**Background**

Rehabilitation hospitals treat patients who cannot yet stand after a stroke or spinal injury. Therapists want to raise them gradually and start stepping early, without two people moving the legs by hand. We need a robotic tilt table that raises a supported patient from lying to standing while it steps the legs in turn. Public hospitals buy by tender and move such equipment between wards.

**Goals**

- Take patients of up to 135 kg. The body-weight support holds 1,960 N.
- Tilt from flat to 90 degrees.
- Lying surface at 660 mm or lower for transfer, and at 800 mm or higher for treatment.
- Leg length adjustable by at least 220 mm. The trunk leans back from the legs by at least 10 degrees.
- Flex each hip by at least 20 degrees at 70 steps a minute, with 160 N m at the hip.
- Show the therapist the load under each foot.

**Constraints**

- Hardware, not only software, keeps the hip moment under 380 N m. A leg that cannot straighten comes free before the pull on it reaches 200 N.
- One attendant can lay the patient flat within 20 s with no electricity.
- Two independent stop controls, one of them hand-held.
- IEC 60601-1, including 50 mm of free height for toes under moving parts.
- 220 V mains, 780 W at most.
- Fits a bed lift with a car of 1,500 x 2,700 mm and a 1,300 mm door, and rooms 2,800 mm high. Mass at most 240 kg.
- 150 a year, at a works cost of about 9,000 euros each.
- The maker is a medium-sized medical equipment firm with machining, sheet metal, welding, coating and assembly. Regular suppliers cover castings, mouldings, extrusions, forgings, textiles, woodwork, rubber and electronics.

---

**Lying low, standing clear of the floor**

Two targets pull apart. The pad's face is 153 mm above the tilt pivot, so lying at 660 mm puts the pivot at 507 mm or lower. Upright at the longest leg, the lowest edge hangs 627 mm below the pivot. With 60 mm kept free for toes, the pivot must then stand at 687 mm. The table therefore needs at least 180 mm of lift as well as tilt.

| Choice | Taken | Rejected, and why |
|---|---|---|
| Lift | Two pairs of parallel arms, 340 long | Telescopic columns: 660 less 192 of table and 150 of base leaves about 320 mm for a closed column, whose guides must also carry about 1,450 N m of overhang |
| Stepping | One push drive behind each thigh | Driven footplates: upright, they lift the foot on which the patient stands, up to 1,325 N. A powered leg brace needs two drives a leg, fitted to each patient |
| Knee motor | Beside the screw, by belt | In line: behind the screw, which ends 85 mm behind the swivel, its 145 mm would reach at least 230 mm, past the rod guard's 201 mm. Beside the screw it reaches only 138 mm |
| Leg guides | Plain rods in plastic blocks | Ball rails: dearer, for an adjustment made once a session |

The arms swing from -6 to 51 degrees: 340 x (sin 51 + sin 6) = 300 mm. Cranks and two flat ties join the front and rear arms and carry the parallelogram through level.

**Five kinds of axis, need against supply**

Masses of the frames are estimates. Levers are the shortest in the range, or those at the worst load.

| Axis | Needed | Available |
|---|---|---|
| Lift | 277 kg x 9.81 x 0.34 m = 924 N m | 10 kN x 0.131 m = 1,310 N m |
| Tilt, lying | Trunk 892 + legs 88 + backrest 464 N m, about 1,450 | 10 kN x 0.179 m = 1,790 N m |
| Recline | 391 + 253 = 644 N m | 8 kN x 0.153 m = 1,220 N m |
| Leg length | 1,325 + 285 = 1,610 N, plus friction in the blocks, from the patient's weight alone and at an assumed 0.2 to 0.3: 2 x 345 / 0.2 x 0.2 to 0.3 = 690 to 1,035 N | 3,000 N |
| Knee drive | 160 / 0.241 = 664 N; 160 / 0.215 = 744 N with the drive swung 6 degrees toward the hip | 880 N up to 250 mm/s; 500 N at 450 mm/s |

The first four are bought 24 V actuators of one family. Their self-locking worms hold without a brake.

**Pushing a thigh, and letting it go**

The cuff sits 241 mm from the hip hinge. A stroke of 110 mm gives atan(110/241) = 24.5 degrees. At 70 steps a minute the peak speed is 1.57 x 110 / 0.857 = 202 mm/s, or 2,420 rpm at the motor through a 10 mm lead and a 2:1 belt.

The ball nut turns in a pair of angular-contact bearings. The screw only slides, guided by two 16 mm rods. The driver's current limit is fixed at 6.3 A, or 0.8 N m at the motor. It holds the push to 880 N, or 212 N m about the hip hinge. Rubber rings end the stroke both ways. The drive swivels 6 degrees to each side to follow the thigh.

A spasm can also drive the motor back. The motor's full 1.27 N m would then resist with 1.27 x 2 x 628 x 0.264 = 421 N m, and a usual holding brake of 1.5 N m with 1,885 N, or 498 N m. Both are past 380 N m. The brake is therefore a type that slips at 0.8 N m at most. It holds at least 0.4 N m, or 502 N at the screw, against about 200 N from a leg and the ram. Motor and brake together would still make 602 N m, so the driver takes its torque off before the brake closes, and also when the motor lags, as it does if a brake's lead breaks. That is software alone, and hardware must still back it, see below.

The cuff's bushes snap into two acetal clips that should let go at about 180 N together. The harness therefore bears a weak patient, not the cuff.

**Feet that follow**

Each footplate swings about a shaft at the toes, 8 degrees down and 20 up, with a spring behind the heel that lifts it. A single-point load cell lies beneath each plate.

The foot carriage slides on two 30 mm rods in acetal blocks 200 mm apart. A standing patient acts about 0.26 m in front of the actuator: 1,325 x 0.26 = 345 N m. On one foot, 110 mm off the middle, the nearer rod takes 73% of it: 251 N m, or about 95 MPa in the full round and 140 MPa at its tapped cross hole, and about 1,260 N on each of its blocks. C45 yields at about 305 MPa, so a single load allows unhardened, chromed piston rod, which serves the cost aim. Fatigue at the hole's notch, step after step, still has to be worked out.

**Flat without current**

The tilt actuator has a quick release that works inward only, braked to 20 mm/s. From upright to flat it shortens by 278 mm, which takes 14 s. Its cable runs to a bow handle behind the backrest. Lying flat, two horns land on a rest, so someone sitting on the backrest does not load the tilt actuator.

**Hanging from the bar**

Each suspension strap takes 980 N, 58 mm from its bracket. That is 57 N m in a 20 mm bar, or 72 MPa. Stainless 304, which yields at 190 MPa or more, carries this and needs no paint where straps rub.

**A base open at the feet**

The upright table's feet swing between two fork rails, which leave 680 mm clear. The main rails' centre lines lie 105 mm further in on each side, so the tube that joins them to the fork twists. The fork therefore has 4 mm walls where the main rails have 3. The screen post stands outside the right fork rail, clear of the feet.

Upright, the tails of the foot arms pass the fork's cross tube, by about 16 mm with the arms at 45 degrees and by less under a full load. A finger needs 25 mm. With 20 mm more of leg, the toe gap would ask for arms at 42 degrees or more, where only 28 mm are left before any load. The leg's travel therefore ends at 230 mm, and the lift interlock holds the upright table's arms to 40 degrees at most: 16 + 340 x (cos 40 - cos 45) = 36 mm, to be measured under a full load.

Upright at arms level, each front castor carries an estimated 140 kg. On one foot the patient adds 135 x 0.11 / 0.73 = 20 kg to the nearer one. Castors for 150 kg would fall 10 kg short, so all four are a type for 200 kg.

**What 150 a year allows**

| Pieces | Material | Process and what it asks |
|---|---|---|
| Fork | S355 tube | Sawn, mitred, welded |
| Other frames, arms, posts | S235 tube | Sawn; vents or tapped holes where welding shuts a tube |
| Lugs, horns, cranks, heel plate | S235 sheet | Laser; working holes reamed in line after welding, or lugs set on a dummy pin |
| Pins, spindles, guide tubes | C45, 42CrMo4 | Turned |
| Baseplates, bearing blocks, cuff shells, foot clamps | 6061-T6 | Milled, most features from one side |
| Panel, hood, drive guards | DC01 sheet; S235 tube for the rod guard | Laser and fold; sawn |
| Electrics tray | Galvanised DX51D | Laser, left flat |
| Side covers, foot trays | ABS | Vacuum-formed, with draft and round edges; injection tools would not pay back |
| Foot arms, yokes, strap bar | 304 | Bent, folded or sawn; polished |
| Pad board, harness | Plywood; webbing and padded fabric | Routed; cut and sewn |

Welded widths vary, so 0.5 mm shims are shared out at each main pivot.

**Power, stops and cables**

A 48 V supply of 300 W feeds the servos and a 24 V supply of 300 W the rest. With 480 W for the servos, the outputs alone would add up to 780 W, and the mains would have to give more. Stepping takes at most 744 x 0.202 = 150 W at the screw, where about 300 x 0.85 x 0.88 = 224 W arrive. A backup battery keeps everything but the servos running for 5 minutes. A hand-held stop and one in the right cover take the torque off the servos and part the actuators from supply and battery.

The electrics lie under the backrest. Cables run under the base rails, loop up to the lift frame, pass the tilt pivot in a bow and cross the hip to the hood. The foot carriage's three leads run through a drag chain of 28 mm bend radius.

**Assembly and service**

1. Weld and coat the frames; press in the bushes.
2. Pin on arms, ties, lift actuator and lift frame.
3. Build the knee drives and foot carriage into the leg frame on the bench, then pin it on.
4. Fit the tilt actuator, then the backrest with its electrics and its actuator.
5. Fit panel, covers, cuffs, harness and screen; connect and calibrate.

Panel, covers and hood come off by screws. The bearing lock nut stands clear of the baseplate, where a spanner reaches it.

**Check against the brief**

| Target | Verdict |
|---|---|
| 135 kg patient | Met by calculation at lift, tilt, recline, knee drives and the front castors, which carry up to 160 of their 200 kg. Open for leg length until the blocks' friction is measured, and for the strength of frames, foot arms and rod ends and the fatigue of the carriage rods, which have to be worked out; load test to follow |
| 1,960 N support | Bar met at 72 MPa against 190; its brackets still to be calculated, the whole harness to be tested |
| 0 to 90 degrees | Met; at the longest leg only with the arms between 38 and 40 degrees |
| Lying at 660 or lower, 800 or higher | Met: 597 to 897 mm |
| Leg length 220 mm | Met: 230 mm |
| Recline 10 degrees | Met: 15 |
| Hip 20 degrees, 70 steps a minute, 160 N m | Met: 24.5 degrees, 202 of 450 mm/s, 880 x 0.241 = 212 N m at stepping speed, and 880 x 0.215 = 189 N m at the worst swing of the drive |
| Under 380 N m by hardware | Missed when a brake closes on a running motor, since only the driver's software then takes the torque off, see below. Met by calculation with motor or brake alone; to be tested. The drive's own push makes 880 x 0.264 = 232 N m, with the drive swung by 6 degrees and the hip joint 90 mm above the pad. A spasm that drives motor or brake back meets 0.8 x 2 x 628 x 0.264 = 265 N m, or 301 with the drive's losses of 12%. Both together would make 602 N m; how soon the driver takes its torque off when a brake closes on a running motor is also to be tested |
| Leg freed below 200 N | To be tested; about 180 N expected |
| Flat in 20 s without power | Missed near upright, see below; the travel itself takes 14 s, to be tested |
| Foot load shown | Met: one cell a foot |
| Two stops | Met: one hand-held, one in the right cover, each with two break contacts of its own |
| IEC 60601-1 | Toe gap met at 60 mm against 50, held by the lift interlock; finger gap at the fork's cross tube met by calculation, 36 mm against 25, to be measured under a full load; the rest to be tested |
| 220 V, 780 W | Voltage met; power not shown yet: with both supplies at full load and an assumed efficiency of 85%, (300 + 300) / 0.85 = 706 W. The supplies' data must confirm at least 600 / 780 = 77%, and the draw is still to be tested |
| Lift car and door | Met: 2,385 mm at the longest leg; 1,145 mm with screen and castors turned out |
| Room height | Met: about 2,510 mm |
| 240 kg | About 200 kg estimated; to be weighed |
| 9,000 euros | Not costed, so open until bought parts and shop hours are added up; served by one actuator family, plain rods, tube frames and vacuum-formed covers |

Weak spots, and what must change:

- Near upright the patient's weight leans forward of the pivot. The attendant must first pull the handle with about 1,325 x 0.26 / 1.05 = 330 N, plus the table's own share. That may be too much for one person. A gas spring must push the table back from upright until its weight takes over; its force, and the actuator's extra load, have to be worked out.
- A brake that closes on a running motor adds its torque to the motor's, and only software parts the two. Each motor pulley must sit on a hub that slips between 0.7 and 0.95 N m. At 0.7 it still passes 0.7 x 2 x 628 x 0.88 = 774 N of push, against up to 744 needed. At 0.95 a spasm meets 0.95 x 2 x 628 x 0.264 / 0.88 = 358 N m, whatever motor and brake do. Both margins are thin and rest on assumed losses of 12%, which must be measured before the hub is chosen. Room for the hub has to be found.

The model that follows has neither gas spring nor slipping hubs yet. I won't release it before both are in.

design.py (build123d, millimetres) builds the pieces and their assembly, and ends with product, the parts list, where each made piece names the folder of its shop programs. Its other words: bodies: what moves as one, the first standing still; joins: how the copies of a body hold; joints: a tree, each at 0 in the pose drawn; stops: copies that meet at the end of a range; loops: pins that close a linkage; couples: gears, screws, belts and cables; springs: their two ends; cables: drawn only; order: each copy with the way it comes from, and how far; show: about six seconds of the product at work; slings: cloth or cord fast to two bodies; carries: the load of its use; yearly: how many are made in a year; spec: the ratings, loads, sizes and flows of such a product; drives: what moves each axis; tools: tool points with their payload; unit: two parts of one bought reducer or screw. Part 1 of 5:

FILE: design.py
"""Tilt table with a stepping drive for gait rehabilitation.

On the base, x runs across, y toward the head end and z up. On the table, u runs toward the head
from the lower edge of the side covers and w stands out of the leg panel. On a knee drive, v runs
toward its motor and s along its screw.
"""

import functools
import math

from build123d import *


X, Y, Z = Vector(1, 0, 0), Vector(0, 1, 0), Vector(0, 0, 1)
SIDES = (-1, 1)  # the patient's right and left
UP = (Align.CENTER, Align.CENTER, Align.MIN)
DOWN = (Align.CENTER, Align.CENTER, Align.MAX)

# Stock tubes: width, height, wall, corner radius
RAIL_TUBE = (50, 100, 3, 5)
FORK_TUBE = (*RAIL_TUBE[:2], 4, 6)  # the fork twists between its rails and the main rails
FRAME_TUBE = (40, 60, 3, 5)
ARM_TUBE = (30, 50, 3, 5)
FLAT_TUBE = (80, 30, 3, 5)
STRUT_TUBE = (30, 30, 2, 4)
CASE_TUBE = (60, 40, 1.5, 3)  # round the knee rods; it passes inside the lift frame's rail
VENT_D, VENT_AT = 5, 90  # lets the air out of a tube while it is welded shut
CLEAR = {3: 3.4, 4: 4.5, 5: 5.5, 6: 6.6, 8: 9, 10: 11, 12: 13.5}  # ISO 273 clearance holes
SUNK_HEAD = {8: 17.92, 12: 26.88}  # ISO 10642
CLINCH = {4: (5.4, 7.9), 5: (6.4, 8.7)}  # shank and body of self-clinching nuts
WELD_PLAY, RUN_PLAY, END_PLAY, PRESS, LEAD_IN = 0.2, 0.05, 0.7, 0.04, 0.5
WELD_NUT_D, WELD_NUT = 12, 8  # gives a full thread in the wall of a tube
SHAFT_LEAD = (0.5, 1.5)  # depth and length of the lead-in that takes a shaft past wipers and linings

# Pivots
PIN_D, PIN_HEAD, PIN_GROOVE = 20, (28, 4), (19, 1.2)  # the groove takes a DIN 471 circlip
CLEVIS_D, CLEVIS_HEAD, CLEVIS_GROOVE = 12, (18, 3), (10, 1.2)  # the groove takes a DIN 6799 10 clip
GROOVE_PLAY, PIN_TIP = 0.1, 2.5
BUSH_D, BUSH_LENGTH, BUSH_FLANGE = 23, 15, 1.5  # ISO 3547 flanged bush
BOSS_HOLE, BUSH_BOSS, PIN_BOSS = 32, 34, 52
PIVOT_GAP, SHIMS = 2, 1.5  # leaves of 0.5 are moved between a pivot's two shim packs to suit the welded widths
BOSS_D = BOSS_HOLE - WELD_PLAY
BUSHED = BUSH_BOSS + 2 * BUSH_FLANGE
LUG_T, LUG_REACH, LUG_R, LUG_X, EYE_WIDTH = 8, 25, 15, 16.5, 32
LUG_HOLE = CLEVIS_D + WELD_PLAY  # lugs that no drill reaches in their frame are welded on a dummy pin

# Base
RAIL_Z, FORK_X, FORK_Y, RAIL_X, REAR_X, REAR_Y = 200, 365, 500, 260, 338, 1940  # the feet of the upright table swing inside the fork
RAIL_TOP = RAIL_Z + RAIL_TUBE[1] / 2
MAIN_RAIL = REAR_Y - FORK_Y - RAIL_TUBE[0]
BRACE_Y, BRACE_Z, BRACE = 1440, RAIL_TOP - FLAT_TUBE[1] / 2, 2 * RAIL_X - RAIL_TUBE[0]
SOCKET_D, SOCKET_WALL, SOCKET_Z, SOCKET, PLUG_T, COPE = 60, 3, 140, 114, 12, 18
WHEEL_D, CASTOR_TRAIL = 125, 40
INLET_X, INLET_SCREWS, EARTH_X = 60, 110, 150
INLET_NUTS = (INLET_X - INLET_SCREWS / 2, INLET_X + INLET_SCREWS / 2, EARTH_X)

# Lift
ARM_Y, ARM_Z, ARM, ARM_END, POST = (840, 1605), 330, 340, 22, 104
ARM_X = RAIL_X - PIN_BOSS / 2 - PIVOT_GAP - BUSHED / 2
FRAME_X = ARM_X - BUSHED / 2 - PIVOT_GAP - PIN_BOSS / 2
LIFT_RANGE = (-6, 51)  # degrees of the arms, for 300 mm
TOE_GAP = 60  # stays free under the safety strip; IEC 60601-1 asks 50 for toes
TORQUE_D, TORQUE_WALL, TORQUE_AT, CRANK_AT = 50, 4, (25, -105), (65, -135)  # from the arm's pivot
TORQUE_TUBE = 2 * ARM_X + LUG_T
TIE_T, TIE_WIDTH, TIE_GAP = 8, 25, 0.5
FRAME_Y, FRAME_END, FRAME_CROSS_Y = 452, 1295, 1050
FRAME_CROSS, FRAME_TOP = 2 * FRAME_X - FRAME_TUBE[0], ARM_Z + FRAME_TUBE[1] / 2
FRAME_CROSS_TOP = ARM_Z - FRAME_TUBE[1] / 2 + FRAME_TUBE[0]  # the cross tube lies flat, under the tilt horns
REST, REST_SCREWS = (100, 50, 8), 80  # the pad on which the horns land
UPRIGHT_T, UPRIGHT_FOOT, UPRIGHT_R, UPRIGHT_EARTH = 10, (450, 610), 32, (125, -65)
UPRIGHT_X = FRAME_X + (FRAME_TUBE[0] - UPRIGHT_T) / 2

# Tilt
TILT, TILT_RANGE, TILT_EYE_DROP = 75, (0, 90), 10
TILT_Y, TILT_Z, TILT_U, TILT_W = 373, 480, 150, -85  # the pivot, on the base and on the table

# Leg section
BEAM_X, BEAM_W, BEAM_U = 240, -60, (12, 620)
BEAM_IN, BEAM_OUT, BEAM_REAR = BEAM_X - RAIL_TUBE[0] / 2, BEAM_X + RAIL_TUBE[0] / 2, BEAM_W - RAIL_TUBE[1] / 2
HIP_STRUT_U = BEAM_U[1] - RAIL_TUBE[0]
LOW_STRUT = (135, -25)
HIP, HIP_LUG_R, RECLINE = (655, -23), 20, 15
HORN_TILT, HORN_BACK = (800, -150), (835, -185)  # where the tilt and backrest actuators push
CROSS_W, CROSS_T, CROSS_U, CROSS_OPENING = -45, 6, 275, (319, 533)
STANDOFF_D, STANDOFF = 12, 37
PANEL_T, PANEL_X, PANEL_U, PANEL_LIP = 2, 212, (140, 615), 9.5
PANEL_SCREWS = [(side * 193, u) for side in SIDES for u in (285, 545)]
PANEL_RESTS = [(0, u) for u in (285, 415, 545)]
WINDOW_X, WINDOW_U = (60, 174), (180, 560)
COVER_X, COVER_DEEP, COVER_STEP, COVER_WALL, COVER_DRAFT, COVER_EDGE = 213, 86, 6, 3, 3, 12
COVER_FACE = COVER_X + COVER_DEEP + COVER_STEP
COVER = [(0, 0, 18), (0, -198, 100), (420, -192, 500), (688, -119, 36), (688, -58, 40), (632, 0, 30)]
COVER_FIELD = [(30, -30, 20), (30, -167, 70), (418, -162, 470), (658, -97, 18), (658, -68, 20), (620, -30, 20)]
COVER_SCREWS, COVER_NOTCH_D, COVER_NOTCH = (85, 330, 570), 36, (BEAM_X - COVER_X, 9)
BODY_STOP, SWITCH_HOLE, SWITCH_D, SWITCH_DEEP = (520, -75), 22.5, 22, 32  # a stop button to IEC 60947-5-1 in the right cover
SENSOR_AT, SENSOR_SCREWS, CROSS_EARTHS = (-110, 551), 50, ((135, 290), (60, 548))

# Knee drives
KNEE_X, KNEE_U, KNEE_W, STROKE = 110, 414, -75, 110  # the stroke lifts a thigh by 25 degrees, which the footplates follow at every leg length
BED_X, BED_V, BED_S, BED_R, BED_STEP, MOTOR_S = 43, (-84, 106), 15, 8, 40, 7
BELT_PITCH, BELT_WIDTH, BELT_S, MOTOR_TEETH, NUT_TEETH, MOTOR_V = 5, 15, 31, 20, 40, 73.3  # HTD 300-5M
MOTOR_FRAME, MOTOR_LONG, MOTOR_PILOT, MOTOR_CIRCLE, MOTOR_SHAFT, MOTOR_FLANGE, TENSION = 60, 145, 50, 70, 14, 7, 2  # 60 mm servo flange
BEARING_D, BEARING_BORE, BEARING_WIDE, BEARING_LIP = 47, 25, 12, 42  # 7005
RING_D, RING_T, RING_CIRCLE = 69, 3, 58
SCREW_D, SCREW_LEAD, SCREW_TAIL, SCREW_END, SCREW_FLAT = 16, 10, -85, 12, 5
NUT_D, NUT_FLANGE, NUT_CIRCLE, NUT_S = 28, 48, 38, (34, 44, 77)  # DIN 69051 nut: seat, top of the flange, end
SPINDLE_S, SPINDLE_BORE, SPINDLE_NECK, SPINDLE_RELIEF = (-28, 19, 27), 18, 31, (22.7, 3)  # end, underside and top of the flange
NUT_SPACER, PULLEY_WIDE = 7, 20  # the spacer brings the lock nut out of the baseplate, where a spanner reaches it
LOCK_S = BED_S - 2 * BEARING_WIDE - NUT_SPACER
SPINDLE_THREAD = LOCK_S + 2
GUIDE_X, GUIDE_V, GUIDE_D, GUIDE_SEAT, GUIDE_PRESS, GUIDE_TOP = 19, -50, 35, 33, 0.07, 85
GUIDE_END, GUIDE_END_D, BUFFER_SEAT = -56, 32.6, 4  # the rear buffer sits in the tube, behind its bushing
ROD_D, BUSHING_D, BUSHING, LONG_BUSHING, BUFFER = 16, 28, 37, 70, 15  # LM16UU behind and LM16LUU in front, on shafting of h6
GUIDE_BORE, GUIDE_HOLE = BUSHING_D + 0.06, BUSHING_D - 2  # the bushings are bonded, since a press would pinch their balls
TOP_S, TOP_T = GUIDE_TOP + BUFFER, 10
ROD_END = GUIDE_END + BUFFER_SEAT - BUFFER - STROKE
KNEE_ROD, STOP_PLATE = TOP_S - ROD_END, (2 * GUIDE_X + ROD_D, 24, 6)
HOME_D, HOME_LONG, HOME_GAP, HOME_HOLE = 12, 45, 2, 12.5  # the stop plate's edge passes the switch, and so can never strike it
HOME_V, HOME_S = GUIDE_V + STOP_PLATE[1] / 2 + HOME_GAP, ROD_END - STOP_PLATE[2] / 2
CASE_T, CASE_X, CASE_V, CASE_BRIM, CASE_TUBE_V = 1.5, 43, (-72, 26), 13, GUIDE_V + 4
CASE_S = (SCREW_TAIL - 11, ROD_END - STOP_PLATE[2] - 18)  # where nut guard and rod guard end, with room for the buffers to give
CASE_SCREWS = [(side * 25, v + out * 7) for side in SIDES for v, out in zip(CASE_V, SIDES)]
TOP_V = (-88, 25)
STUB_D, STUB_IN, STUB_COLLAR, SWIVEL_D, SWIVEL_WIDE, SWIVEL_LIP = 12, 12, (16, 2), 28, 8, 24  # 6001
JOURNAL_D = STUB_D + 0.01
BLOCK_T, BLOCK_U, BLOCK_BELOW, BLOCK_SCREW = 16, 35, 22, 24
STOP_R, STOP_PIN, STOP_LONG, STOP_HOLE = 24, 10, 24, 15
SWIVEL = round(2 * math.degrees(math.asin((STOP_HOLE - STOP_PIN) / 4 / STOP_R)), 1)  # to each side
GUARD_T, GUARD_S, GUARD_V, GUARD_SCREWS, GUARD_SCREW_S = 1, (6, 52), (-85, 103), (58, 88), 11
BELLOWS_X, BELLOWS_V, BELLOWS_DEEP, BELLOWS_FOLDS, BELLOWS_T = 39.5, (-83.5, 19), 8, 10, 1  # inside its folds

# Cuffs
YOKE_T, YOKE_X, YOKE_V, YOKE_FOOT, YOKE_TIP, YOKE_SCREW = 4, 80, 35, 20, 11, 24
CUFF_S, CUFF_X, CUFF_HALF, CUFF_R, CUFF_WIDE, PIVOT_S = 230, 78, 80, 68, 80, 167
YOKE_HIGH = PIVOT_S - TOP_S - TOP_T
SHELL_T, SHELL_WIDE, SHELL_FLARE, SHELL_END, SHELL_SCREWS = 10, 50, 40, -14, 28
CUFF_BUSH, CUFF_FLANGE, SEAT_PLAY = (13, 16), (16, 1.5), 0.2  # ISO 2795 flanged bush
STUD_D, STUD_TENON, STUD_NECK, STUD_HEAD, STUD_DOME = 10, (8, 10), CUFF_BUSH[1] + 2 * SEAT_PLAY, (24, 5), 4
CUFF_PIN, CUFF_PIN_IN, CUFF_PIN_AT = (5, 12), 7, Vector(19, 5)  # it meets the yoke's slanted edge, and so ends the cuff's swing
YOKE_EDGE = Vector(YOKE_HIGH - YOKE_FOOT, YOKE_V - YOKE_TIP).normalized()  # square to that edge
CUFF_SWING = round(math.degrees(math.acos((YOKE_TIP * YOKE_EDGE.X + CUFF_PIN[0] / 2) / CUFF_PIN_AT.length)) - YOKE_EDGE.get_angle(CUFF_PIN_AT), 1)
CLIP_T, CLIP_BARB, CLIP_RAMP, CLIP_LEAD = 8, 0.8, (3.6, 14), 6  # the lead-in: from, to, and degrees
CLIP_SLOT, CLIP_SCREWS = (22, 9), [(side * 8, -38) for side in SIDES]
RING_S, RING_LONG, RING_WIRE, SLIDER_TURN, SLIDER_LONG, CUFF_TAIL = 18, 20, 3, 35, 28, -38
PADDED, WEBBING_T, WEBBING, LAP_GAP = 5, 1.5, 50, 0.2
BUCKLE_BAR, BUCKLE_EYE, BELT_EYE = 4, 37, 33  # the bar that a strap goes round, and its place on each kind of buckle
LOOP_Z, LOOP_R = BUCKLE_BAR / 2 + WEBBING_T, (BUCKLE_BAR + WEBBING_T) / 2
LOCK_REACH, LOCK_Z = 11, LOOP_Z + 2 * WEBBING_T  # the second bar of a ladder lock, under which the free tail is nipped

# Foot carriage
LEG_RANGE = (-30, 200)  # 733 to 963 from hip to sole
SLIDE_D, SLIDE_W, SLIDE, SADDLE = 30, -35, 725, 2
ROD_PLAY = 0.03  # carriage rods and toe shaft are unhardened piston rod, sold chromed and so much under size (f7)
GLIDE_U, GLIDE, GLIDE_PLAY, GLIDE_BORE, GLIDE_SCREWS = (35, 235), 40, 2, 30.2, (-74, -94)
SEAM_R, SEAM_DEEP = 14, 1.2  # hollows that clear the tube's inner seam
BAR_X, BAR_U, BAR_T, BAR_WIDE = BEAM_X + 22, -250, 15, 50
STRIP, STRIP_LEAD_X, STRIP_HOLE = (2 * BAR_X - 4, 30, 12), 15, 6  # a safety edge under the bar is the lowest thing on the raised table
STRIP_W = SLIDE_W - (BAR_WIDE - STRIP[1]) / 2
HEEL_T, HEEL_U, HEEL_TOP, HEEL_NOTCH, HEEL_EYE, ANCHOR_U = 8, (-128, -88), 16, -39, -5, 4
HEEL_W, HEEL_SCREW_U = SLIDE_W - SLIDE_D / 2 - SADDLE, sum(HEEL_U) / 2
SPINE_T, TOE, HUB_D, HUB = 15, (-117, 325), 40, 56
SLEEVE_D, SLEEVE_WALL, SLEEVE, SLEEVE_GAP = 30, 4, 160, 0.5
SLEEVE_X = HUB / 2 + SLEEVE_GAP + BUSH_FLANGE
TOE_SHAFT = 2 * (SLEEVE_X + SLEEVE + BUSH_FLANGE + SLEEVE_GAP)
FOOT_X, COLLAR_D, COLLAR, COLLAR_PLAY = SLEEVE_X + SLEEVE / 2, 42, 44, 0.2
FOOT_SHIFT, KEYWAY, KEYWAY_DEEP = 12, 6.6, 1.2  # the lever's tip runs in a keyway, which ends the foot's shift to each side
STOP_PAD, HEEL_RANGE = (50, 44, 6), (-8, 20)
STOP_TOP = BAR_U + STOP_PAD[2]

# Foot arms, from the toe shaft
FOOT_ROD_D, FOOT_START, FOOT_DROP, FOOT_SLANT, FOOT_BEND, FOOT_BACK = 25, 16, 60, 60, 50, 305
FOOT_WAY = -Z.rotate(Axis.X, -FOOT_SLANT)  # in which the arm leaves its collar
FOOT_CORNER = FOOT_WAY * (FOOT_DROP / -FOOT_WAY.Y)
TAIL_T, TAIL_SCREWS, TAIL_EYE = 10, (-258, -294), (-100, -328)  # the tail takes the spring and meets both stops
TAIL_FACE = FOOT_ROD_D / 2 + SADDLE
TAIL_X = FOOT_X - TAIL_FACE - TAIL_T / 2
SPRING_D, SPRING_WIRE, SPRING_COILS, TAB_T, TAB_R, TAB_HOLE = 40, 2.8, 24, 2.5, 10, 12.3
PEG_D, PEG_BORE, PEG, PEG_NECK, PEG_WASHER = 16, 8.2, 27, (12, 4), 1.6  # the spring's eyes ride on the necks of two pegs
PEG_REACH = PEG - PEG_NECK[1] / 2
SPRING_X = FOOT_X - TAIL_FACE + PEG_REACH
ANCHORS = [(side * x, ANCHOR_U) for side in SIDES for x in (SPRING_X, SPRING_X - 14)]  # the inner holes are for feet that are set close
CLAMP_W, CLAMP_LONG, CLAMP_X, CLAMP_U, CLAMP_SLIT, CLAMP_BOLT = -220, 50, (-63, 20), (-20, 30), (6, 8), 20
CLAMP_PLAY, CLAMP_THREAD, CLAMP_SHELF = 0.04, 30, (-13, 12)
CELL_LONG, CELL_WIDE, CELL_HIGH, CELL_PAD = 150, 40, 44, (45, 2)  # a single-point cell, 40 high, between its two spacers
CELL_SPAN, CELL_PITCH, CELL_X = CELL_LONG - CELL_PAD[0], (22, 25), 42  # between its pads, their four holes, and from the arm to its middle
SOLE_T, SOLE_X, SOLE_W, INSTEP_W = 10, 65, (-80, 193), 30  # from the middle of the clamp
KEEPER_T, KEEPER_SCREWS, EYE_SLOT = 2, 30, (24, 34)
TRAY_X, TRAY_LONG, TRAY_HEEL, TRAY_SLOPE, TRAY_DRAFT, TRAY_WALL, TRAY_BACK = 59, 263, 46, 7, 10, 3, 5
INSTEP, INSTEP_R = 100, 55

# Leads of the foot carriage
LEAD_D, LEAD_CLIP, ARM_TIES = 4, (9, 3.5), (-140, -72)  # a clip holds its lead so far from its screw and from the face
SPINE_LEADS, SPINE_CLIPS, STRIP_CLIP_U = {side: -216 - 4 * side for side in SIDES}, (205, 110, 15), -220  # all three run on the spine's left face
SPINE_SCREWS = [*[(u - side * LEAD_CLIP[0], w, Y * side) for side, u in SPINE_LEADS.items() for w in SPINE_CLIPS], (STRIP_CLIP_U, STRIP_W + LEAD_CLIP[0], -Z)]
CHAIN, CHAIN_R, CHAIN_LINK, CHAIN_LOOP, CHAIN_FOOT, CHAIN_SCREWS = (15, 19), 28, 20, 255, (44, 14, 3), 30
CHAIN_X, CHAIN_W = -45, HEEL_W - HEEL_T - 1 - CHAIN[1] / 2
CHAIN_ENDS = ((CHAIN_X, -53), (CHAIN_X - 2 * CHAIN_R, LOW_STRUT[0]))  # on the heel plate and on the low strut
HEEL_LEADS, HEEL_CLIP_U = {place: 19 * place - 41 for place in (-1, 0, 1)}, -115  # they lie flat on the heel plate, which passes close by the base
HEEL_CLIPS = [(x + LEAD_CLIP[0], HEEL_CLIP_U) for x in HEEL_LEADS.values()]
LOW_CLAMP = (-155, LOW_STRUT[0] - 7)

# Backrest
BACK_X, BACK_END, BACK_CROSS_U = 180, 1722, (1150, 1705)
BACK_CROSS = 2 * BACK_X - ARM_TUBE[0]
BACK_FRONT, BACK_REAR = HIP[1] + ARM_TUBE[1] / 2, HIP[1] - ARM_TUBE[1] / 2
PAD_U, PAD_LONG, PAD_WIDE, PAD_T, PAD_HEAD_R, PAD_FOOT_R, PAD_EDGE, CLOTH, BOARD_T = 630, 1245, 650, 66, 270, 45, 38, 1, 15
BOARD_SCREWS, TEE_D, TEE_FLANGE, TEE_SUNK = (760, 1100, 1675), 7.5, 19, 1.5
SLING, SLING_D, SLING_LONG, BRACKET_T, BRACKET_BOLTS, BOLT_SLEEVE = (1890, 48), 20, 440, 6, (1560, 1620), 12.5

# Harness
STRAP_X, HARNESS_W = 140, BACK_FRONT + PAD_T + 2
VEST_X, VEST_DEEP, VEST_R, VEST_U, VEST_GAP = 170, 160, 72, (900, 1130), 30
VEST_BELTS, VEST_BELT = (925, 995, 1065), 38
VEST_W = HARNESS_W + 2 * WEBBING_T + PADDED + VEST_DEEP / 2
CHEST_W = VEST_W + VEST_DEEP / 2 + WEBBING_T
BACK_PAD_U, SHOULDER_U, BUCKLE_U, BUCKLE_LAP = (660, 1230), 1235, (660, 1165), 10
GROIN, GROIN_SLANT = 78, 32
LOOP_END, LOOP_RIVETS, RIVET_D, RIVET_PITCH, RIVET_GRIP = 80, 68, 4, 18, 5  # from the middle of a buckle
SLING_TAIL, TAIL_KEEPER = 200, 15  # of the free tail above the shoulder
HIP_STRAP_AT, HIP_STRAP_SLANT, HIP_STRAP = (188, 753), 28, 95  # its rivets, its slant, and how far it reaches from them
TETHER_X, TETHER_U, TETHER_SCREWS, TETHER_PLATE = 70, (672, 760), 28, (WEBBING, 24, 3)
GRIP_AT, GRIP, GRIP_SCREWS = (-255, 1200), (22, 140, 70), 170  # the handle of the quick release, behind the board
GRIP_NUTS = [(GRIP_AT[0], GRIP_AT[1] + side * GRIP_SCREWS / 2) for side in SIDES]
BOARD_NUTS = [(side * x, u) for side in SIDES for x, u in [*[(BACK_X, u) for u in BOARD_SCREWS], *[(TETHER_X + k * TETHER_SCREWS / 2, TETHER_U[0]) for k in SIDES]]] + GRIP_NUTS
ARM_LOOP = (72, 60, 35, 100)  # half width, half depth, corner radius, width
ARM_LOOP_AT, ARM_LOOP_SLANT = (-228, 815), 25

# Electrics under the backrest
DECK_T, DECK_X, DECK_U, DECK_SCREWS = 2, 195, (1180, 1720), (1195, 1645)
HOOD_T, HOOD_X, HOOD_U, HOOD_HIGH, HOOD_BRIM, HOOD_MOUTH = 1, 144, (1210, 1716), 74, 22, (270, 34)
HOOD_SCREWS = [(side * 156, u) for side in SIDES for u in (1250, 1670)]
LOOM_X = (161, 192, BACK_X)  # the middle of the loom on the lift frame, the leg frame and the backrest
LOOM_HIGH, LOOM_TONGUE, LOOM_FOOT = 8, 13, 1.5  # the first row of cables over its face; a clamp's screw from its middle, and the foot under that screw
FORK_CLAMP_X, RAIL_CLAMPS, BRACE_CLAMP, FRONT_CLAMP_X, FRAME_CLAMPS = -318, (620, 1000, 1380, 1720), -20, 90, (810, 855)
CROSS_CLAMP_U, STRUT_CLAMP, BACK_CLAMPS = 440, 11, (840, 970)
NEAR_ROW, FAR_ROW, LAST_ROW, TRAY_EARTHS, HOOD_EARTH = 1325, 1520, 1660, ((132, 1232), (152, 1194)), (60, 55)
ENTRY_U, ENTRY_SCREWS, ENTRY_HIGH = (1206, 1216), [(side * 58, 1200) for side in SIDES], 27
UNITS = {  # places, then width, length and height
    "Servo driver": ([(side * 121, NEAR_ROW) for side in SIDES], (34, 100, 66)),
    "Safety relay": ([(-84, NEAR_ROW)], (23, 100, 66)),
    "Mains terminal": ([(80, NEAR_ROW)], (34, 100, 45)),
    "Battery": ([(-114, FAR_ROW)], (50, 190, 60)),
    "Logic supply": ([(-69, FAR_ROW - 60)], (32, 70, 36)),
    "Brake chopper": ([(-69, FAR_ROW + 50)], (32, 90, 60)),
    "Control box": ([(0, FAR_ROW - 50)], (80, 90, 65)),
    "Actuator supply": ([(8, LAST_ROW - 45)], (86, 130, 43)),
    "Servo supply": ([(97, FAR_ROW)], (82, 190, 54)),
    "Backup module": ([(-96, LAST_ROW)], (86, 40, 66)),
    "Drive contactor": ([(97, LAST_ROW)], (58, 40, 60)),
}
UNIT_FOOT, UNIT_FOOT_T = 12, 3
PCB_AT, PCB_SIZE, PCB_T, PCB_HOLES, PCB_LIFT = (0, NEAR_ROW), (110, 100), 1.6, (100, 90), 10
PCB_PLUGS = {  # the middle of each keyed socket, on the board
    **{name: (x, -41) for name, x in (("left cell", -35), ("left home", -21), ("tilt", -8), ("right home", 5), ("right cell", 19), ("screen", 35))},
    **{name: (x, 41) for name, x in (("left driver", -36), ("control box", -20), ("supply", -3), ("relay", 16), ("right driver", 36))},
}

# Screen
MAST_Y, MAST_D, MAST_WALL, MAST_Z, MAST_PLATE, MAST_PLATE_T, MAST_BOLTS = 120, 50, 3, (150, 870), (116, 86), 8, (84, 54)
MAST_FACE, MAST_PAD_T = -FORK_X - RAIL_TUBE[0] / 2, 10
MAST_X = MAST_FACE - MAST_PAD_T - MAST_PLATE_T - MAST_D / 2
HEAD_SPIGOT, HEAD_GROOVE, HEAD_FLOOR, HEAD_PIVOT, HEAD_TOP = (43.6, 40), (39, 8, 20), 20, 42, 60  # groove: diameter, width, depth below the shoulder
SCREEN, SCREEN_TILT, SCREEN_REACH, VESA, VESA_PLATE, VESA_T = (310, 245, 45), 18, 40, 75, 100, 3  # VESA MIS-D 75
HEAD_PIN, HEAD_DOME, SCREEN_BOSS = 6, 14, (60, 6)
PENDANT_AT, PENDANT_D, HOLDERS = 62, 30, ((128, 785), (70, 760))  # degrees round the post and height, of the stop pendant and of the handset
PENDANT_SEAT, PENDANT_NECK = 24, (18, 8)  # lifted off its seat, the neck passes the holder's mouth
HANDSET = (48, 26, 135)

PIVOT_GRIP = PIN_BOSS + PIVOT_GAP + BUSHED + SHIMS + END_PLAY
HIP_GRIP = 2 * (LUG_T + PIVOT_GAP) + BUSHED + END_PLAY
CLEVIS_GRIP = 2 * (LUG_X + LUG_T) + END_PLAY
TIE_GRIP = LUG_T + TIE_GAP + TIE_T + END_PLAY

TABLE = Plane(Pos(0, TILT_Y, TILT_Z) * Rot(TILT, 0, 0) * Pos(0, -TILT_U, -TILT_W))
KNEES = {side: Plane(TABLE.location * Pos(side * KNEE_X, KNEE_U, KNEE_W)) for side in SIDES}
FEET = {side: Plane(TABLE.location * Pos(side * FOOT_X, *TOE)) for side in SIDES}


def on_table(x, u, w):
    return TABLE.from_local_coords((x, u, w))


# Actuators: rear eye, rod eye, length between the eyes when shut, stroke, tube, motor can and its reach to the side
ACTUATORS = {
    "Lift": (Vector(0, BRACE_Y - FLAT_TUBE[0] / 2 - LUG_REACH, BRACE_Z), Vector(0, ARM_Y[0] + CRANK_AT[0], ARM_Z + CRANK_AT[1]), 452, 150, 46, 66, 135),
    "Tilt": (Vector(0, FRAME_Y + FRAME_TUBE[0] / 2 + LUG_REACH, ARM_Z - TILT_EYE_DROP), on_table(0, *HORN_TILT), 520, 300, 46, 66, 72),
    "Leg": (on_table(0, HIP_STRUT_U - LUG_REACH, HEEL_W - HEEL_T - LUG_REACH), on_table(0, HEEL_EYE, HEEL_W - HEEL_T - LUG_REACH), 520, 230, 40, 52, 58),
    "Backrest": (on_table(0, BACK_CROSS_U[0], BACK_REAR - LUG_REACH), on_table(0, *HORN_BACK), 280, 60, 40, 52, 110),
}


# Shapes that many pieces start from

def at(x, y, z, way=Z, x_dir=None):
    """A place whose z points along way."""
    return Plane((x, y, z), x_dir=x_dir or (Y if abs(way.X) > 0.9 else X), z_dir=way).location


def drilled(d, depth, *places):
    """Holes that go down from each place."""
    with Locations(*places):
        Cylinder(d / 2, depth, align=DOWN, mode=Mode.SUBTRACT)


def circle_of(d, count=4, first=45):
    return [(d / 2 * math.cos(a), d / 2 * math.sin(a)) for a in (math.radians(first + 360 * k / count) for k in range(count))]


def corners_of(wide, high):
    return [(a * wide / 2, b * high / 2) for a in SIDES for b in SIDES]


def outline(corners):
    """A polygon; a third number rounds that corner."""
    points = [c[:2] for c in corners]
    turning = sum(a[0] * b[1] - a[1] * b[0] for a, b in zip(points, points[1:] + points[:1]))
    with BuildSketch() as sketch:
        Polygon(*(points if turning > 0 else points[::-1]), align=None)
        for x, y, radius in (c for c in corners if len(c) == 3):
            fillet(sketch.vertices().sort_by_distance((x, y, 0))[0], radius)
    return sketch.sketch


def symmetric(half):
    return outline([*half, *[(-c[0], *c[1:]) for c in reversed(half)]])


def tangents(route):
    """The straight runs from one circle (x, y, r) to the next, each with its left normal; r > 0 turns left."""
    runs = []
    for (ax, ay, ar), (bx, by, br) in zip(route, route[1:]):
        heading = math.atan2(by - ay, bx - ax) - math.asin((br - ar) / math.hypot(bx - ax, by - ay))
        left = Vector(-math.sin(heading), math.cos(heading))
        runs.append((Vector(ax, ay) - left * ar, Vector(bx, by) - left * br, left))
    return runs


def wrapped(circles):
    """The outline of a string drawn anticlockwise round circles (x, y, r); r = 0 is a sharp corner."""
    runs = tangents([*circles, circles[0]])
    with BuildSketch() as sketch:
        with BuildLine():
            for (a, b, _), (c, _, _) in zip(runs, runs[1:] + runs[:1]):
                Line(a, b)
                if (c - b).length > 0.001:
                    TangentArc(b, c, tangent=b - a)
        make_face()
    return sketch.sketch


def band(route, t):
    """The section of a strap or folded sheet whose middle line runs round circles (x, y, r), from one end point to the other."""
    runs = tangents([(*route[0], 0), *route[1:-1], (*route[-1], 0)])
    with BuildSketch() as sketch:
        with BuildLine():
            for half in (-t / 2, t / 2):
                for a, b, left in runs:
                    Line(a + left * half, b + left * half)
                for (a, b, left), (c, _, next_left) in zip(runs, runs[1:]):
                    TangentArc(b + left * half, c + next_left * half, tangent=b - a)
            for end, left in ((runs[0][0], runs[0][2]), (runs[-1][1], runs[-1][2])):
                Line(end - left * t / 2, end + left * t / 2)
        make_face()
    return sketch.sketch


def channel(half, high, r, t):
    """A U that stands on y = 0: half its inner width, its height, its inner radius and its thickness."""
    return band([(-half - t / 2, high), (r - half, r + t, r + t / 2), (half - r, r + t, r + t / 2), (half + t / 2, high)], t)


def top_hat(half, high, brim, t):
    """A U with brims that stands on y = 0: half its outer width, its height, the width of a brim and its thickness."""
    top, wall, mid = high - t / 2, half - t / 2, 1.5 * t
    return band([(-half - brim, top), (-wall - mid, top - mid, -mid), (mid - wall, 2 * t, mid), (wall - mid, 2 * t, mid), (wall + mid, top - mid, -mid), (half + brim, top)], t)


def hoop(half_x, half_y, r, t, gap):
    """A band round a rounded box of these outer sizes, open by gap to each side at +y."""
    x, y, mid = half_x - r, half_y - r, r - t / 2
    return band([(-gap, half_y - t / 2), (-x, y, mid), (-x, -y, mid), (x, -y, mid), (x, y, mid), (gap, half_y - t / 2)], t)


def tube(size, start, end, mitres=(0, 0)):
    """A length of box tube along x."""
    wide, high, wall, r = size
    with BuildPart() as length:
        with BuildSketch(Plane.YZ.offset(start - wide)):
            RectangleRounded(wide, high, r)
            RectangleRounded(wide - 2 * wall, high - 2 * wall, r - wall, mode=Mode.SUBTRACT)
        extrude(amount=end - start + 2 * wide)
        for x, mitre, inward in zip((start, end), mitres, (1, -1)):
            split(bisect_by=Plane((x, 0, 0), z_dir=(inward, -inward * math.tan(math.radians(mitre)), 0)))
    return length.part


def vent(size, x=VENT_AT):
    drilled(VENT_D, size[2], at(x, 0, -size[1] / 2, -Z))


def clamp_holes(size, way, *spots):
    """M4 for loom clamps, through the top or bottom wall of a tube, each at (x, y)."""
    drilled(4, size[2], *[at(x, y, way.Z * size[1] / 2, way) for x, y in spots])


def across(size, d, *spots):
    """Holes through both side walls of a tube, each at (x, z)."""
    drilled(d, size[0], *[at(x, size[0] / 2, z, Y) for x, z in spots])


def spun(points):
    """Adds a body turned about z from its half section (r, z)."""
    revolve(Plane.XZ * outline(points), Axis.Z)


def sleeve_section(d, bore, length, edge=LEAD_IN):
    r, b = d / 2, bore / 2
    return [(b, edge), (b + edge, 0), (r - edge, 0), (r, edge), (r, length - edge), (r - edge, length), (b + edge, length), (b, length - edge)]


def ring(d, bore, length):
    with BuildPart() as part:
        Cylinder(d / 2, length, align=UP)
        Hole(bore / 2)
    return part.part


def boss(d, bore, length):
    with BuildPart() as part:
        spun(sleeve_section(d, bore, length))
    return part.part


def faced_shaft(d, length):
    """Adds a faced shaft with a lead-in at each end."""
    r, (deep, long) = d / 2, SHAFT_LEAD
    spun([(0, 0), (r - deep, 0), (r, long), (r, length - long), (r - deep, length), (0, length)])


def headed_pin(d, head, groove, grip):
    """The head stands on z = 0; the clip's groove begins one grip below it."""
    r, lip = (d - RUN_PLAY) / 2, -grip - groove[1] - GROOVE_PLAY
    with BuildPart() as pin:
        spun([(0, head[1]), (head[0] / 2 - 1, head[1]), (head[0] / 2, head[1] - 1), (head[0] / 2, 0), (r, 0), (r, -grip), (groove[0] / 2, -grip),
              (groove[0] / 2, lip), (r, lip), (r, lip - PIN_TIP + 1), (r - 1, lip - PIN_TIP), (0, lip - PIN_TIP)])
    return pin.part


# Pivots

def make_bush_boss():
    return boss(BOSS_D, BUSH_D, BUSH_BOSS)


def make_pin_boss():
    return boss(BOSS_D, PIN_D, PIN_BOSS)


def make_pivot_pin():
    return headed_pin(PIN_D, PIN_HEAD, PIN_GROOVE, PIVOT_GRIP)


def make_hip_pin():
    return headed_pin(PIN_D, PIN_HEAD, PIN_GROOVE, HIP_GRIP)


def make_clevis_pin():
    return headed_pin(CLEVIS_D, CLEVIS_HEAD, CLEVIS_GROOVE, CLEVIS_GRIP)


def make_tie_pin():
    return headed_pin(CLEVIS_D, CLEVIS_HEAD, CLEVIS_GROOVE, TIE_GRIP)


def make_clevis_lug():
    with BuildPart() as lug:
        extrude(wrapped([(0, 0, LUG_R), (LUG_REACH, -LUG_R, 0), (LUG_REACH, LUG_R, 0)]), LUG_T / 2, both=True)
        Hole(LUG_HOLE / 2)
    return lug.part


def make_weld_nut():
    return ring(WELD_NUT_D, 5, WELD_NUT)


# Base

def make_fork_rail():
    with BuildPart() as rail:
        add(tube(FORK_TUBE, COPE, FORK_Y, (0, 45)))
        Hole(SOCKET_D / 2)
    return rail.part


def make_fork_cross():
    with BuildPart() as cross:
        add(tube(FORK_TUBE, -FORK_X, FORK_X, (-45, 45)))
        vent(FORK_TUBE)
        clamp_holes(FORK_TUBE, -Z, (FORK_CLAMP_X + LOOM_TONGUE, 0))
    return cross.part


def make_main_rail():
    with BuildPart() as rail:
        add(tube(RAIL_TUBE, 0, MAIN_RAIL))
        vent(RAIL_TUBE)
        clamp_holes(RAIL_TUBE, -Z, *[(y + LOOM_TONGUE - FORK_Y - RAIL_TUBE[0] / 2, 0) for y in RAIL_CLAMPS])
    return rail.part


def make_rear_cross():
    with BuildPart() as cross:
        add(tube(RAIL_TUBE, COPE - REAR_X, REAR_X - COPE))
        with Locations((-REAR_X, 0), (REAR_X, 0)):
            Hole(SOCKET_D / 2)
        drilled(WELD_NUT_D + WELD_PLAY, RAIL_TUBE[2], *[at(x, RAIL_TUBE[0] / 2, 0, Y) for x in INLET_NUTS])
        vent(RAIL_TUBE)
    return cross.part


def make_base_brace():
    with BuildPart() as brace:
        add(tube(FLAT_TUBE, -BRACE / 2, BRACE / 2))
        vent(FLAT_TUBE)
        clamp_holes(FLAT_TUBE, Z, *[(side * LOOM_X[0], BRACE_CLAMP + LOOM_TONGUE) for side in SIDES])
    return brace.part


def make_castor_socket():
    return ring(SOCKET_D, SOCKET_D - 2 * SOCKET_WALL, SOCKET)


def make_socket_floor():
    return ring(SOCKET_D - 2 * SOCKET_WALL - WELD_PLAY, 12, PLUG_T)  # M12 for the castor's stem


def make_lift_post():
    with BuildPart() as post:
        add(tube(FRAME_TUBE, 0, POST))
        across(FRAME_TUBE, BOSS_HOLE, (ARM_Z - RAIL_TOP, 0))
    return post.part


# Lift

def make_lift_arm():
    with BuildPart() as arm:
        add(tube(ARM_TUBE, -ARM - ARM_END, ARM_END))
        across(ARM_TUBE, BOSS_HOLE, (0, 0), (-ARM, 0))
    return arm.part


def make_crank_plate():
    top = -ARM_TUBE[1] / 2
    with BuildPart() as crank:
        extrude(wrapped([(ARM_END - 4, top, 0), (-130, top, 0), (*TORQUE_AT, 37), (*CRANK_AT, 18)]), LUG_T / 2, both=True)
        with Locations(TORQUE_AT):
            Hole((TORQUE_D + WELD_PLAY) / 2)
        with Locations(CRANK_AT):
            Hole(CLEVIS_D / 2)
    return crank.part


def make_lift_lever():
    with BuildPart() as lever:
        extrude(wrapped([(*TORQUE_AT, 35), (*CRANK_AT, 18)]), LUG_T / 2, both=True)
        with Locations(TORQUE_AT):
            Hole((TORQUE_D + WELD_PLAY) / 2)
        with Locations(CRANK_AT):
            Hole(LUG_HOLE / 2)
    return lever.part


def make_torque_tube():
    return ring(TORQUE_D, TORQUE_D - 2 * TORQUE_WALL, TORQUE_TUBE)


def make_lift_tie():
    span = ARM_Y[1] - ARM_Y[0]
    with BuildPart() as tie:
        extrude(wrapped([(0, 0, TIE_WIDTH / 2), (span, 0, TIE_WIDTH / 2)]), TIE_T / 2, both=True)
        with Locations((0, 0), (span, 0)):
            Hole(CLEVIS_D / 2)
    return tie.part


def make_frame_rail():
    with BuildPart() as rail:
        add(tube(FRAME_TUBE, 0, FRAME_END - FRAME_Y, (-45, 0)))
        across(FRAME_TUBE, BOSS_HOLE, *[(y - ARM - FRAME_Y, 0) for y in ARM_Y])
        for way in (Z, -Z):  # the left rail is the right one turned over
            clamp_holes(FRAME_TUBE, way, *[(y + LOOM_TONGUE - FRAME_Y, LOOM_X[0] - FRAME_X) for y in FRAME_CLAMPS])
    return rail.part


def make_frame_front():
    with BuildPart() as front:
        add(tube(FRAME_TUBE, -FRAME_X, FRAME_X, (45, -45)))
        clamp_holes(FRAME_TUBE, Z, (FRONT_CLAMP_X + LOOM_TONGUE, 0))
    return front.part


def make_frame_cross():
    with BuildPart() as cross:
        add(tube(FRAME_TUBE, -FRAME_CROSS / 2, FRAME_CROSS / 2))
        drilled(4, FRAME_TUBE[2], *[at(side * REST_SCREWS / 2, FRAME_TUBE[0] / 2, 0, Y) for side in SIDES])
    return cross.part


def make_table_rest():
    """The level table lies on it, so that someone who sits on the backrest isn't borne by the tilt actuator."""
    with BuildPart() as rest:
        with BuildSketch():
            RectangleRounded(*REST[:2], 5)
        extrude(amount=REST[2])
        with GridLocations(REST_SCREWS, 0, 2, 1):
            Hole(CLEAR[4] / 2)
    return rest.part


def make_tilt_lug():
    """Its foot spans the whole wall of the front tube, and so pushes on that tube's top and bottom."""
    with BuildPart() as lug:
        extrude(wrapped([(0, 0, LUG_R), *[(LUG_REACH, side * FRAME_TUBE[1] / 2 - TILT_EYE_DROP, 0) for side in SIDES]]), LUG_T / 2, both=True)
        Hole(LUG_HOLE / 2)
    return lug.part


def make_upright():
    foot = FRAME_TOP - TILT_Z
    with BuildPart() as upright:
        extrude(wrapped([(0, 0, UPRIGHT_R), *[(y - TILT_Y, foot, 0) for y in UPRIGHT_FOOT], (UPRIGHT_FOOT[1] - TILT_Y, foot + 12, 0)]), UPRIGHT_T / 2, both=True)
        Hole(BOSS_HOLE / 2)
        with Locations(UPRIGHT_EARTH):
            Hole(5 / 2)
    return upright.part


# Leg section

def make_leg_beam():
    with BuildPart() as beam:
        add(tube(RAIL_TUBE, *BEAM_U))
        across(RAIL_TUBE, BOSS_HOLE, (TILT_U, TILT_W - BEAM_W))
        across(RAIL_TUBE, CLEAR[8], *[(u, w - BEAM_W) for u in GLIDE_U for w in GLIDE_SCREWS])
    return beam.part


def make_hip_strut():
    with BuildPart() as strut:
        add(tube(RAIL_TUBE, -BEAM_IN, BEAM_IN))
        vent(RAIL_TUBE)
        clamp_holes(RAIL_TUBE, -Z, *[(side * LOOM_X[1], STRUT_CLAMP - LOOM_TONGUE) for side in SIDES])
    return strut.part


def make_low_strut():
    with BuildPart() as strut:
        add(tube(STRUT_TUBE, -BEAM_IN, BEAM_IN))
        vent(STRUT_TUBE)
        clamp_holes(STRUT_TUBE, -Z, (LOW_CLAMP[0], LOW_CLAMP[1] + LOOM_TONGUE - LOW_STRUT[0]))
    return strut.part


def make_tilt_horn():
    face, under = BEAM_U[1], BEAM_REAR
    foot = FRAME_CROSS_TOP + REST[2] - TILT_Z + TILT_W
    with BuildPart() as horn:
        extrude(outline([(face, -20), (face, under), (HIP_STRUT_U + 8, under), (HIP_STRUT_U + 8, under - 20, 8), (745, -136, 40), (798, foot, 8), (858, foot, 8),
                         (858, -150, 40), (face + 15, -20, 8)]), LUG_T / 2, both=True)
        with Locations(HORN_TILT, HORN_BACK):
            Hole(CLEVIS_D / 2)
    return horn.part


def make_hip_lug():
    back = BEAM_U[1] - HIP[0]
    with BuildPart() as lug:
        extrude(wrapped([(0, 0, HIP_LUG_R), (back, 6, 0), (back, -60, 0)]), LUG_T / 2, both=True)
        Hole(PIN_D / 2)
    return lug.part


def make_knee_crosspiece():
    block_x = BED_X + STUB_COLLAR[1] + BLOCK_T / 2
    with BuildPart() as crosspiece:
        with BuildSketch():
            add(symmetric([(BEAM_IN, CROSS_U), (BEAM_IN, HIP_STRUT_U - 8), (BEAM_IN - 8, HIP_STRUT_U)]))
            with Locations(*[(side * KNEE_X, sum(CROSS_OPENING) / 2) for side in SIDES]):
                RectangleRounded(2 * (BED_X + STUB_COLLAR[1]), CROSS_OPENING[1] - CROSS_OPENING[0], 5, mode=Mode.SUBTRACT)
        extrude(amount=CROSS_T)
        with Locations(*[(side * KNEE_X, KNEE_U) for side in SIDES]), GridLocations(2 * block_x, 2 * BLOCK_SCREW, 2, 2):
            Hole(CLEAR[6] / 2)
        with Locations(SENSOR_AT), GridLocations(SENSOR_SCREWS, 0, 2, 1):
            Hole(4 / 2)
        with Locations(*[(side * LOOM_X[1], CROSS_CLAMP_U + LOOM_TONGUE) for side in SIDES]):
            Hole(4 / 2)
        with Locations(*CROSS_EARTHS):
            Hole(5 / 2)
    return crosspiece.part


def make_cover_standoff():
    with BuildPart() as standoff:
        Cylinder(STANDOFF_D / 2, STANDOFF, align=UP)
        drilled(5, 14, (0, 0, STANDOFF))
    return standoff.part


def make_leg_panel():
    """Lies face down, with a lip folded along each edge; those at the ends come down on the struts when it is leant on."""
    middle, half, t = sum(PANEL_U) / 2, (PANEL_U[1] - PANEL_U[0]) / 2, PANEL_T
    with BuildPart() as panel:
        extrude(Plane.XZ.offset(-middle) * channel(PANEL_X - t, PANEL_LIP, t, t), half - 3 * t, both=True)
        extrude(Plane.YZ * Pos(middle, 0) * channel(half - t, PANEL_LIP, t, t), PANEL_X - 3 * t, both=True)
        for side in SIDES:
            inner, outer = (side * x for x in WINDOW_X)
            extrude(outline([(inner, WINDOW_U[0], 52), (outer, WINDOW_U[0], 52), (outer, WINDOW_U[1], 30), (inner, WINDOW_U[1], 30)]), PANEL_T, mode=Mode.SUBTRACT)
        with Locations(*PANEL_SCREWS):
            Hole(CLEAR[5] / 2)
    return panel.part


def cover_body(hand, inset=0, below=0):
    """The side cover as a solid with its rim on z = 0, or with an inset the room inside it."""
    turned = lambda corners: outline([(u, hand * w, r) for u, w, r in corners])
    with BuildPart() as body:
        with BuildSketch(Plane.XY.offset(-below)):
            add(turned(COVER))
            if inset:
                offset(amount=below * math.tan(math.radians(COVER_DRAFT)) - inset)
        extrude(amount=COVER_DEEP - inset + below, taper=COVER_DRAFT)
        fillet(body.edges().group_by(Axis.Z)[-1], COVER_EDGE - inset)
        with BuildSketch(Plane.XY.offset(COVER_DEEP - inset)):
            add(turned(COVER_FIELD))
            if inset:
                offset(amount=-inset * math.tan(math.radians(15)))
        extrude(amount=COVER_STEP, taper=60)
    return body.part


def side_cover(hand):
    with BuildPart() as cover:
        add(cover_body(hand))
        add(cover_body(hand, COVER_WALL, 1), mode=Mode.SUBTRACT)
        drilled(COVER_NOTCH_D, 20, *[at(0, hand * SLIDE_W, z, -X) for z in COVER_NOTCH])
        with Locations(*[(u, hand * BEAM_W) for u in COVER_SCREWS]):
            Hole(CLEAR[6] / 2)  # wide for M5, so that the plastic can grow with heat
        if hand < 0:
            drilled(SWITCH_HOLE, COVER_WALL, (BODY_STOP[0], -BODY_STOP[1], COVER_FACE - COVER_X))
    return cover.part


def make_left_cover():
    return side_cover(1)


def make_right_cover():
    return side_cover(-1)

# Knee drive

def make_drive_baseplate():
    with BuildPart() as bed:
        extrude(symmetric([(BED_X, v, BED_R) for v in BED_V]), BED_S, both=True)
        with Locations((0, BED_STEP, MOTOR_S)):
            Box(2 * BED_X, BED_V[1], 2 * BED_S, align=(Align.CENTER, Align.MIN, Align.MAX), mode=Mode.SUBTRACT)
        with BuildSketch(Plane((0, MOTOR_V, MOTOR_S))):  # slots let the motor tension the belt
            SlotCenterToCenter(TENSION, MOTOR_PILOT + 0.2, rotation=90)
            with Locations(*circle_of(MOTOR_CIRCLE)):
                SlotCenterToCenter(TENSION, CLEAR[5], rotation=90)
        extrude(amount=BED_S, mode=Mode.SUBTRACT)
        Hole(BEARING_LIP / 2)
        drilled(BEARING_D, 2 * BEARING_WIDE, (0, 0, BED_S))
        drilled(GUIDE_SEAT, 2 * BED_S, *[(side * GUIDE_X, GUIDE_V, BED_S) for side in SIDES])
        mouths = bed.edges().filter_by(GeomType.CIRCLE).group_by(Axis.Z)[-1]
        chamfer([e for e in mouths if round(2 * e.radius, 1) in (BEARING_D, GUIDE_SEAT)], LEAD_IN)
        drilled(4, 12, *[(x, v, BED_S) for x, v in circle_of(RING_CIRCLE)])
        drilled(4, 14, *[at(x, v, -BED_S, -Z) for x, v in CASE_SCREWS])
        for side in SIDES:
            drilled(STUB_D, STUB_IN + 2, at(side * BED_X, 0, 0, X * side))
            drilled(4, 12, *[at(side * BED_X, v, GUARD_SCREW_S, X * side) for v in GUARD_SCREWS])
            drilled(STOP_PIN, STOP_LONG / 2 + 2, at(side * BED_X, -STOP_R, 0, X * side))
    return bed.part


def make_stub_shaft():
    seat, journal, collar, end = (STUB_D + PRESS) / 2, JOURNAL_D / 2, STUB_COLLAR[0] / 2, STUB_COLLAR[1] + SWIVEL_WIDE + 1
    with BuildPart() as stub:
        spun([(0, -STUB_IN), (seat - LEAD_IN, -STUB_IN), (seat, LEAD_IN - STUB_IN), (seat, 0), (collar, 0), (collar, STUB_COLLAR[1]),
              (journal, STUB_COLLAR[1]), (journal, end - LEAD_IN), (journal - LEAD_IN, end), (0, end)])
    return stub.part


def make_bearing_block():
    """The seat opens at z = 0; the baseplate's stop pin swings in one of the two holes beside it."""
    foot = CROSS_W - KNEE_W
    with BuildPart() as block:
        extrude(symmetric([(BLOCK_U, -BLOCK_BELOW, 12), (BLOCK_U, foot, 2)]), -BLOCK_T)
        Hole(SWIVEL_LIP / 2)
        drilled(SWIVEL_D, SWIVEL_WIDE, (0, 0, 0))
        chamfer(block.faces().sort_by(Axis.Z)[-1].inner_wires()[0].edges(), LEAD_IN)
        drilled(STOP_HOLE, BLOCK_T, *[(side * STOP_R, 0, 0) for side in SIDES])
        drilled(6, 19, *[at(side * BLOCK_SCREW, foot, -BLOCK_T / 2, Y) for side in SIDES])
    return block.part


def make_nut_spindle():
    end, under, top = SPINDLE_S
    seat, relief, rear = BEARING_BORE / 2, SPINDLE_RELIEF[0] / 2, SPINDLE_THREAD
    with BuildPart() as spindle:
        spun([(SPINDLE_BORE / 2, end), (seat - 1, end), (seat, end + 1), (seat, rear - SPINDLE_RELIEF[1]), (relief, rear - SPINDLE_RELIEF[1]), (relief, rear), (seat, rear),
              (seat, BED_S), (SPINDLE_NECK / 2, BED_S), (SPINDLE_NECK / 2, under), ((NUT_FLANGE - RUN_PLAY) / 2, under), ((NUT_FLANGE - RUN_PLAY) / 2, top - LEAD_IN),
              ((NUT_FLANGE - RUN_PLAY) / 2 - LEAD_IN, top), (SPINDLE_BORE / 2, top)])  # M25 x 1.5 below the relief, for a KM5 lock nut
        drilled(5, top - under, *[(x, v, top) for x, v in circle_of(NUT_CIRCLE)])
    return spindle.part


def make_bearing_cover():
    with BuildPart() as cover:
        add(ring(RING_D, BEARING_LIP, RING_T))
        with Locations(*circle_of(RING_CIRCLE)):
            Hole(CLEAR[4] / 2)
    return cover.part


def make_nut_spacer():
    return ring(SPINDLE_NECK, BEARING_BORE + RUN_PLAY, NUT_SPACER)


def make_guide_tube():
    bore, hole, seat, r, tail = GUIDE_BORE / 2, GUIDE_HOLE / 2, (GUIDE_SEAT + GUIDE_PRESS) / 2, GUIDE_D / 2, GUIDE_END_D / 2
    with BuildPart() as guide:
        spun([(bore, GUIDE_END + LEAD_IN), (bore + LEAD_IN, GUIDE_END), (tail - LEAD_IN, GUIDE_END), (tail, GUIDE_END + LEAD_IN), (tail, -BED_S - 1), (seat, -BED_S),
              (seat, BED_S), (r, BED_S), (r, GUIDE_TOP - LEAD_IN), (r - LEAD_IN, GUIDE_TOP), (bore + LEAD_IN, GUIDE_TOP), (bore, GUIDE_TOP - LEAD_IN),
              (bore, GUIDE_TOP - LONG_BUSHING), (hole, GUIDE_TOP - LONG_BUSHING), (hole, GUIDE_END + BUFFER_SEAT + BUSHING), (bore, GUIDE_END + BUFFER_SEAT + BUSHING)])
    return guide.part


def make_knee_rod():
    with BuildPart() as rod:
        faced_shaft(ROD_D, KNEE_ROD)
        drilled(8, 24, at(0, 0, KNEE_ROD), at(0, 0, 0, -Z))
    return rod.part


def make_belt_guard():
    """Lies on its back, legs up. The bellows stand on it."""
    middle, half, t = sum(GUARD_V) / 2, (GUARD_V[1] - GUARD_V[0]) / 2, GUARD_T
    with BuildPart() as guard:
        extrude(Plane.XZ.offset(-middle) * channel(BED_X, GUARD_S[1] - GUARD_S[0], t, t), half, both=True)
        extrude(Plane.YZ * Pos(middle, 0) * channel(half + 2 * t, GUARD_S[1] - BED_S - 1, t, t), BED_X - 2 * t, both=True)
        Hole(NUT_D / 2 + 3)
        drilled(GUIDE_D + 1, t, *[(side * GUIDE_X, GUIDE_V, t) for side in SIDES])
        with Locations(*[at(0, v, GUARD_S[1] - GUARD_SCREW_S, X) for v in GUARD_SCREWS]):
            Hole(2.5)
        with Locations(at(0, 0, GUARD_S[1], X)):
            Hole(STUB_COLLAR[0] / 2 + 2)
    return guard.part


def make_top_plate():
    with BuildPart() as plate:
        extrude(symmetric([(BED_X, TOP_V[0], 30), (BED_X, TOP_V[1], 8)]), TOP_T)
        with BuildSketch():  # the flat keeps the ball screw from turning
            Circle(SCREW_END / 2 + 0.15)
            split(bisect_by=Plane.XZ.offset(-SCREW_FLAT - 0.15))
        extrude(amount=TOP_T, mode=Mode.SUBTRACT)
        drilled(CLEAR[8], TOP_T, *[(side * GUIDE_X, GUIDE_V, TOP_T) for side in SIDES])
        drilled(6, TOP_T, *[(side * YOKE_SCREW, 0, TOP_T) for side in SIDES])
    return plate.part


def make_stop_plate():
    """Ties the rear ends of the rods, ends the stroke on the rear buffers, and is the home switch's flag."""
    with BuildPart() as plate:
        with BuildSketch():
            RectangleRounded(*STOP_PLATE[:2], 3)
        extrude(amount=STOP_PLATE[2])
        with GridLocations(2 * GUIDE_X, 0, 2, 1):
            Hole(CLEAR[8] / 2)
    return plate.part


def make_nut_guard():
    """Lies on its back, brims up. It shuts in lock nut, screw, guide tubes and rear buffers."""
    t, high, middle, half = CASE_T, -BED_S - CASE_S[0], sum(CASE_V) / 2, (CASE_V[1] - CASE_V[0]) / 2
    with BuildPart() as guard:
        extrude(Plane.YZ * Pos(middle, 0) * top_hat(half, high, CASE_BRIM, t), CASE_X - 3 * t, both=True)
        extrude(Plane.XZ.offset(-middle) * channel(CASE_X - t, high - t, t, t), half - 3 * t, both=True)
        with BuildSketch(Plane((0, CASE_TUBE_V, 0))):
            RectangleRounded(*[size - CASE_TUBE[2] for size in CASE_TUBE[:2]], 2)
        extrude(amount=t, mode=Mode.SUBTRACT)
        drilled(CLEAR[5], t, *[(x, v, high) for x, v in CASE_SCREWS])  # wide for M4, so that the rod guard can be centred on the stop plate
    return guard.part


def make_rod_guard():
    with BuildPart() as guard:
        add(tube(CASE_TUBE, *CASE_S[::-1]))
        drilled(HOME_HOLE, CASE_TUBE[2], (HOME_S, 0, CASE_TUBE[1] / 2))
    return guard.part


def make_yoke():
    """The cuff's bushes lie still in its two open seats."""
    with BuildPart() as yoke:
        extrude(Plane.XZ * channel(YOKE_X, YOKE_HIGH, 4, YOKE_T), YOKE_V, both=True)
        extrude(Plane.YZ * symmetric([(YOKE_V, 0), (YOKE_V, YOKE_FOOT, 20), (YOKE_TIP, YOKE_HIGH, 2)]), 2 * YOKE_X, both=True, mode=Mode.INTERSECT)
        with Locations(at(0, 0, YOKE_HIGH + SEAT_PLAY / 2, X)):
            Hole((CUFF_BUSH[0] + SEAT_PLAY) / 2)
        with Locations(*[at(0, v, YOKE_HIGH + s, X) for v, s in CLIP_SCREWS]):
            Hole(4 / 2)
        drilled(CLEAR[6], YOKE_T, *[(x, 0, YOKE_T) for x in (-YOKE_SCREW, 0, YOKE_SCREW)])
    return yoke.part
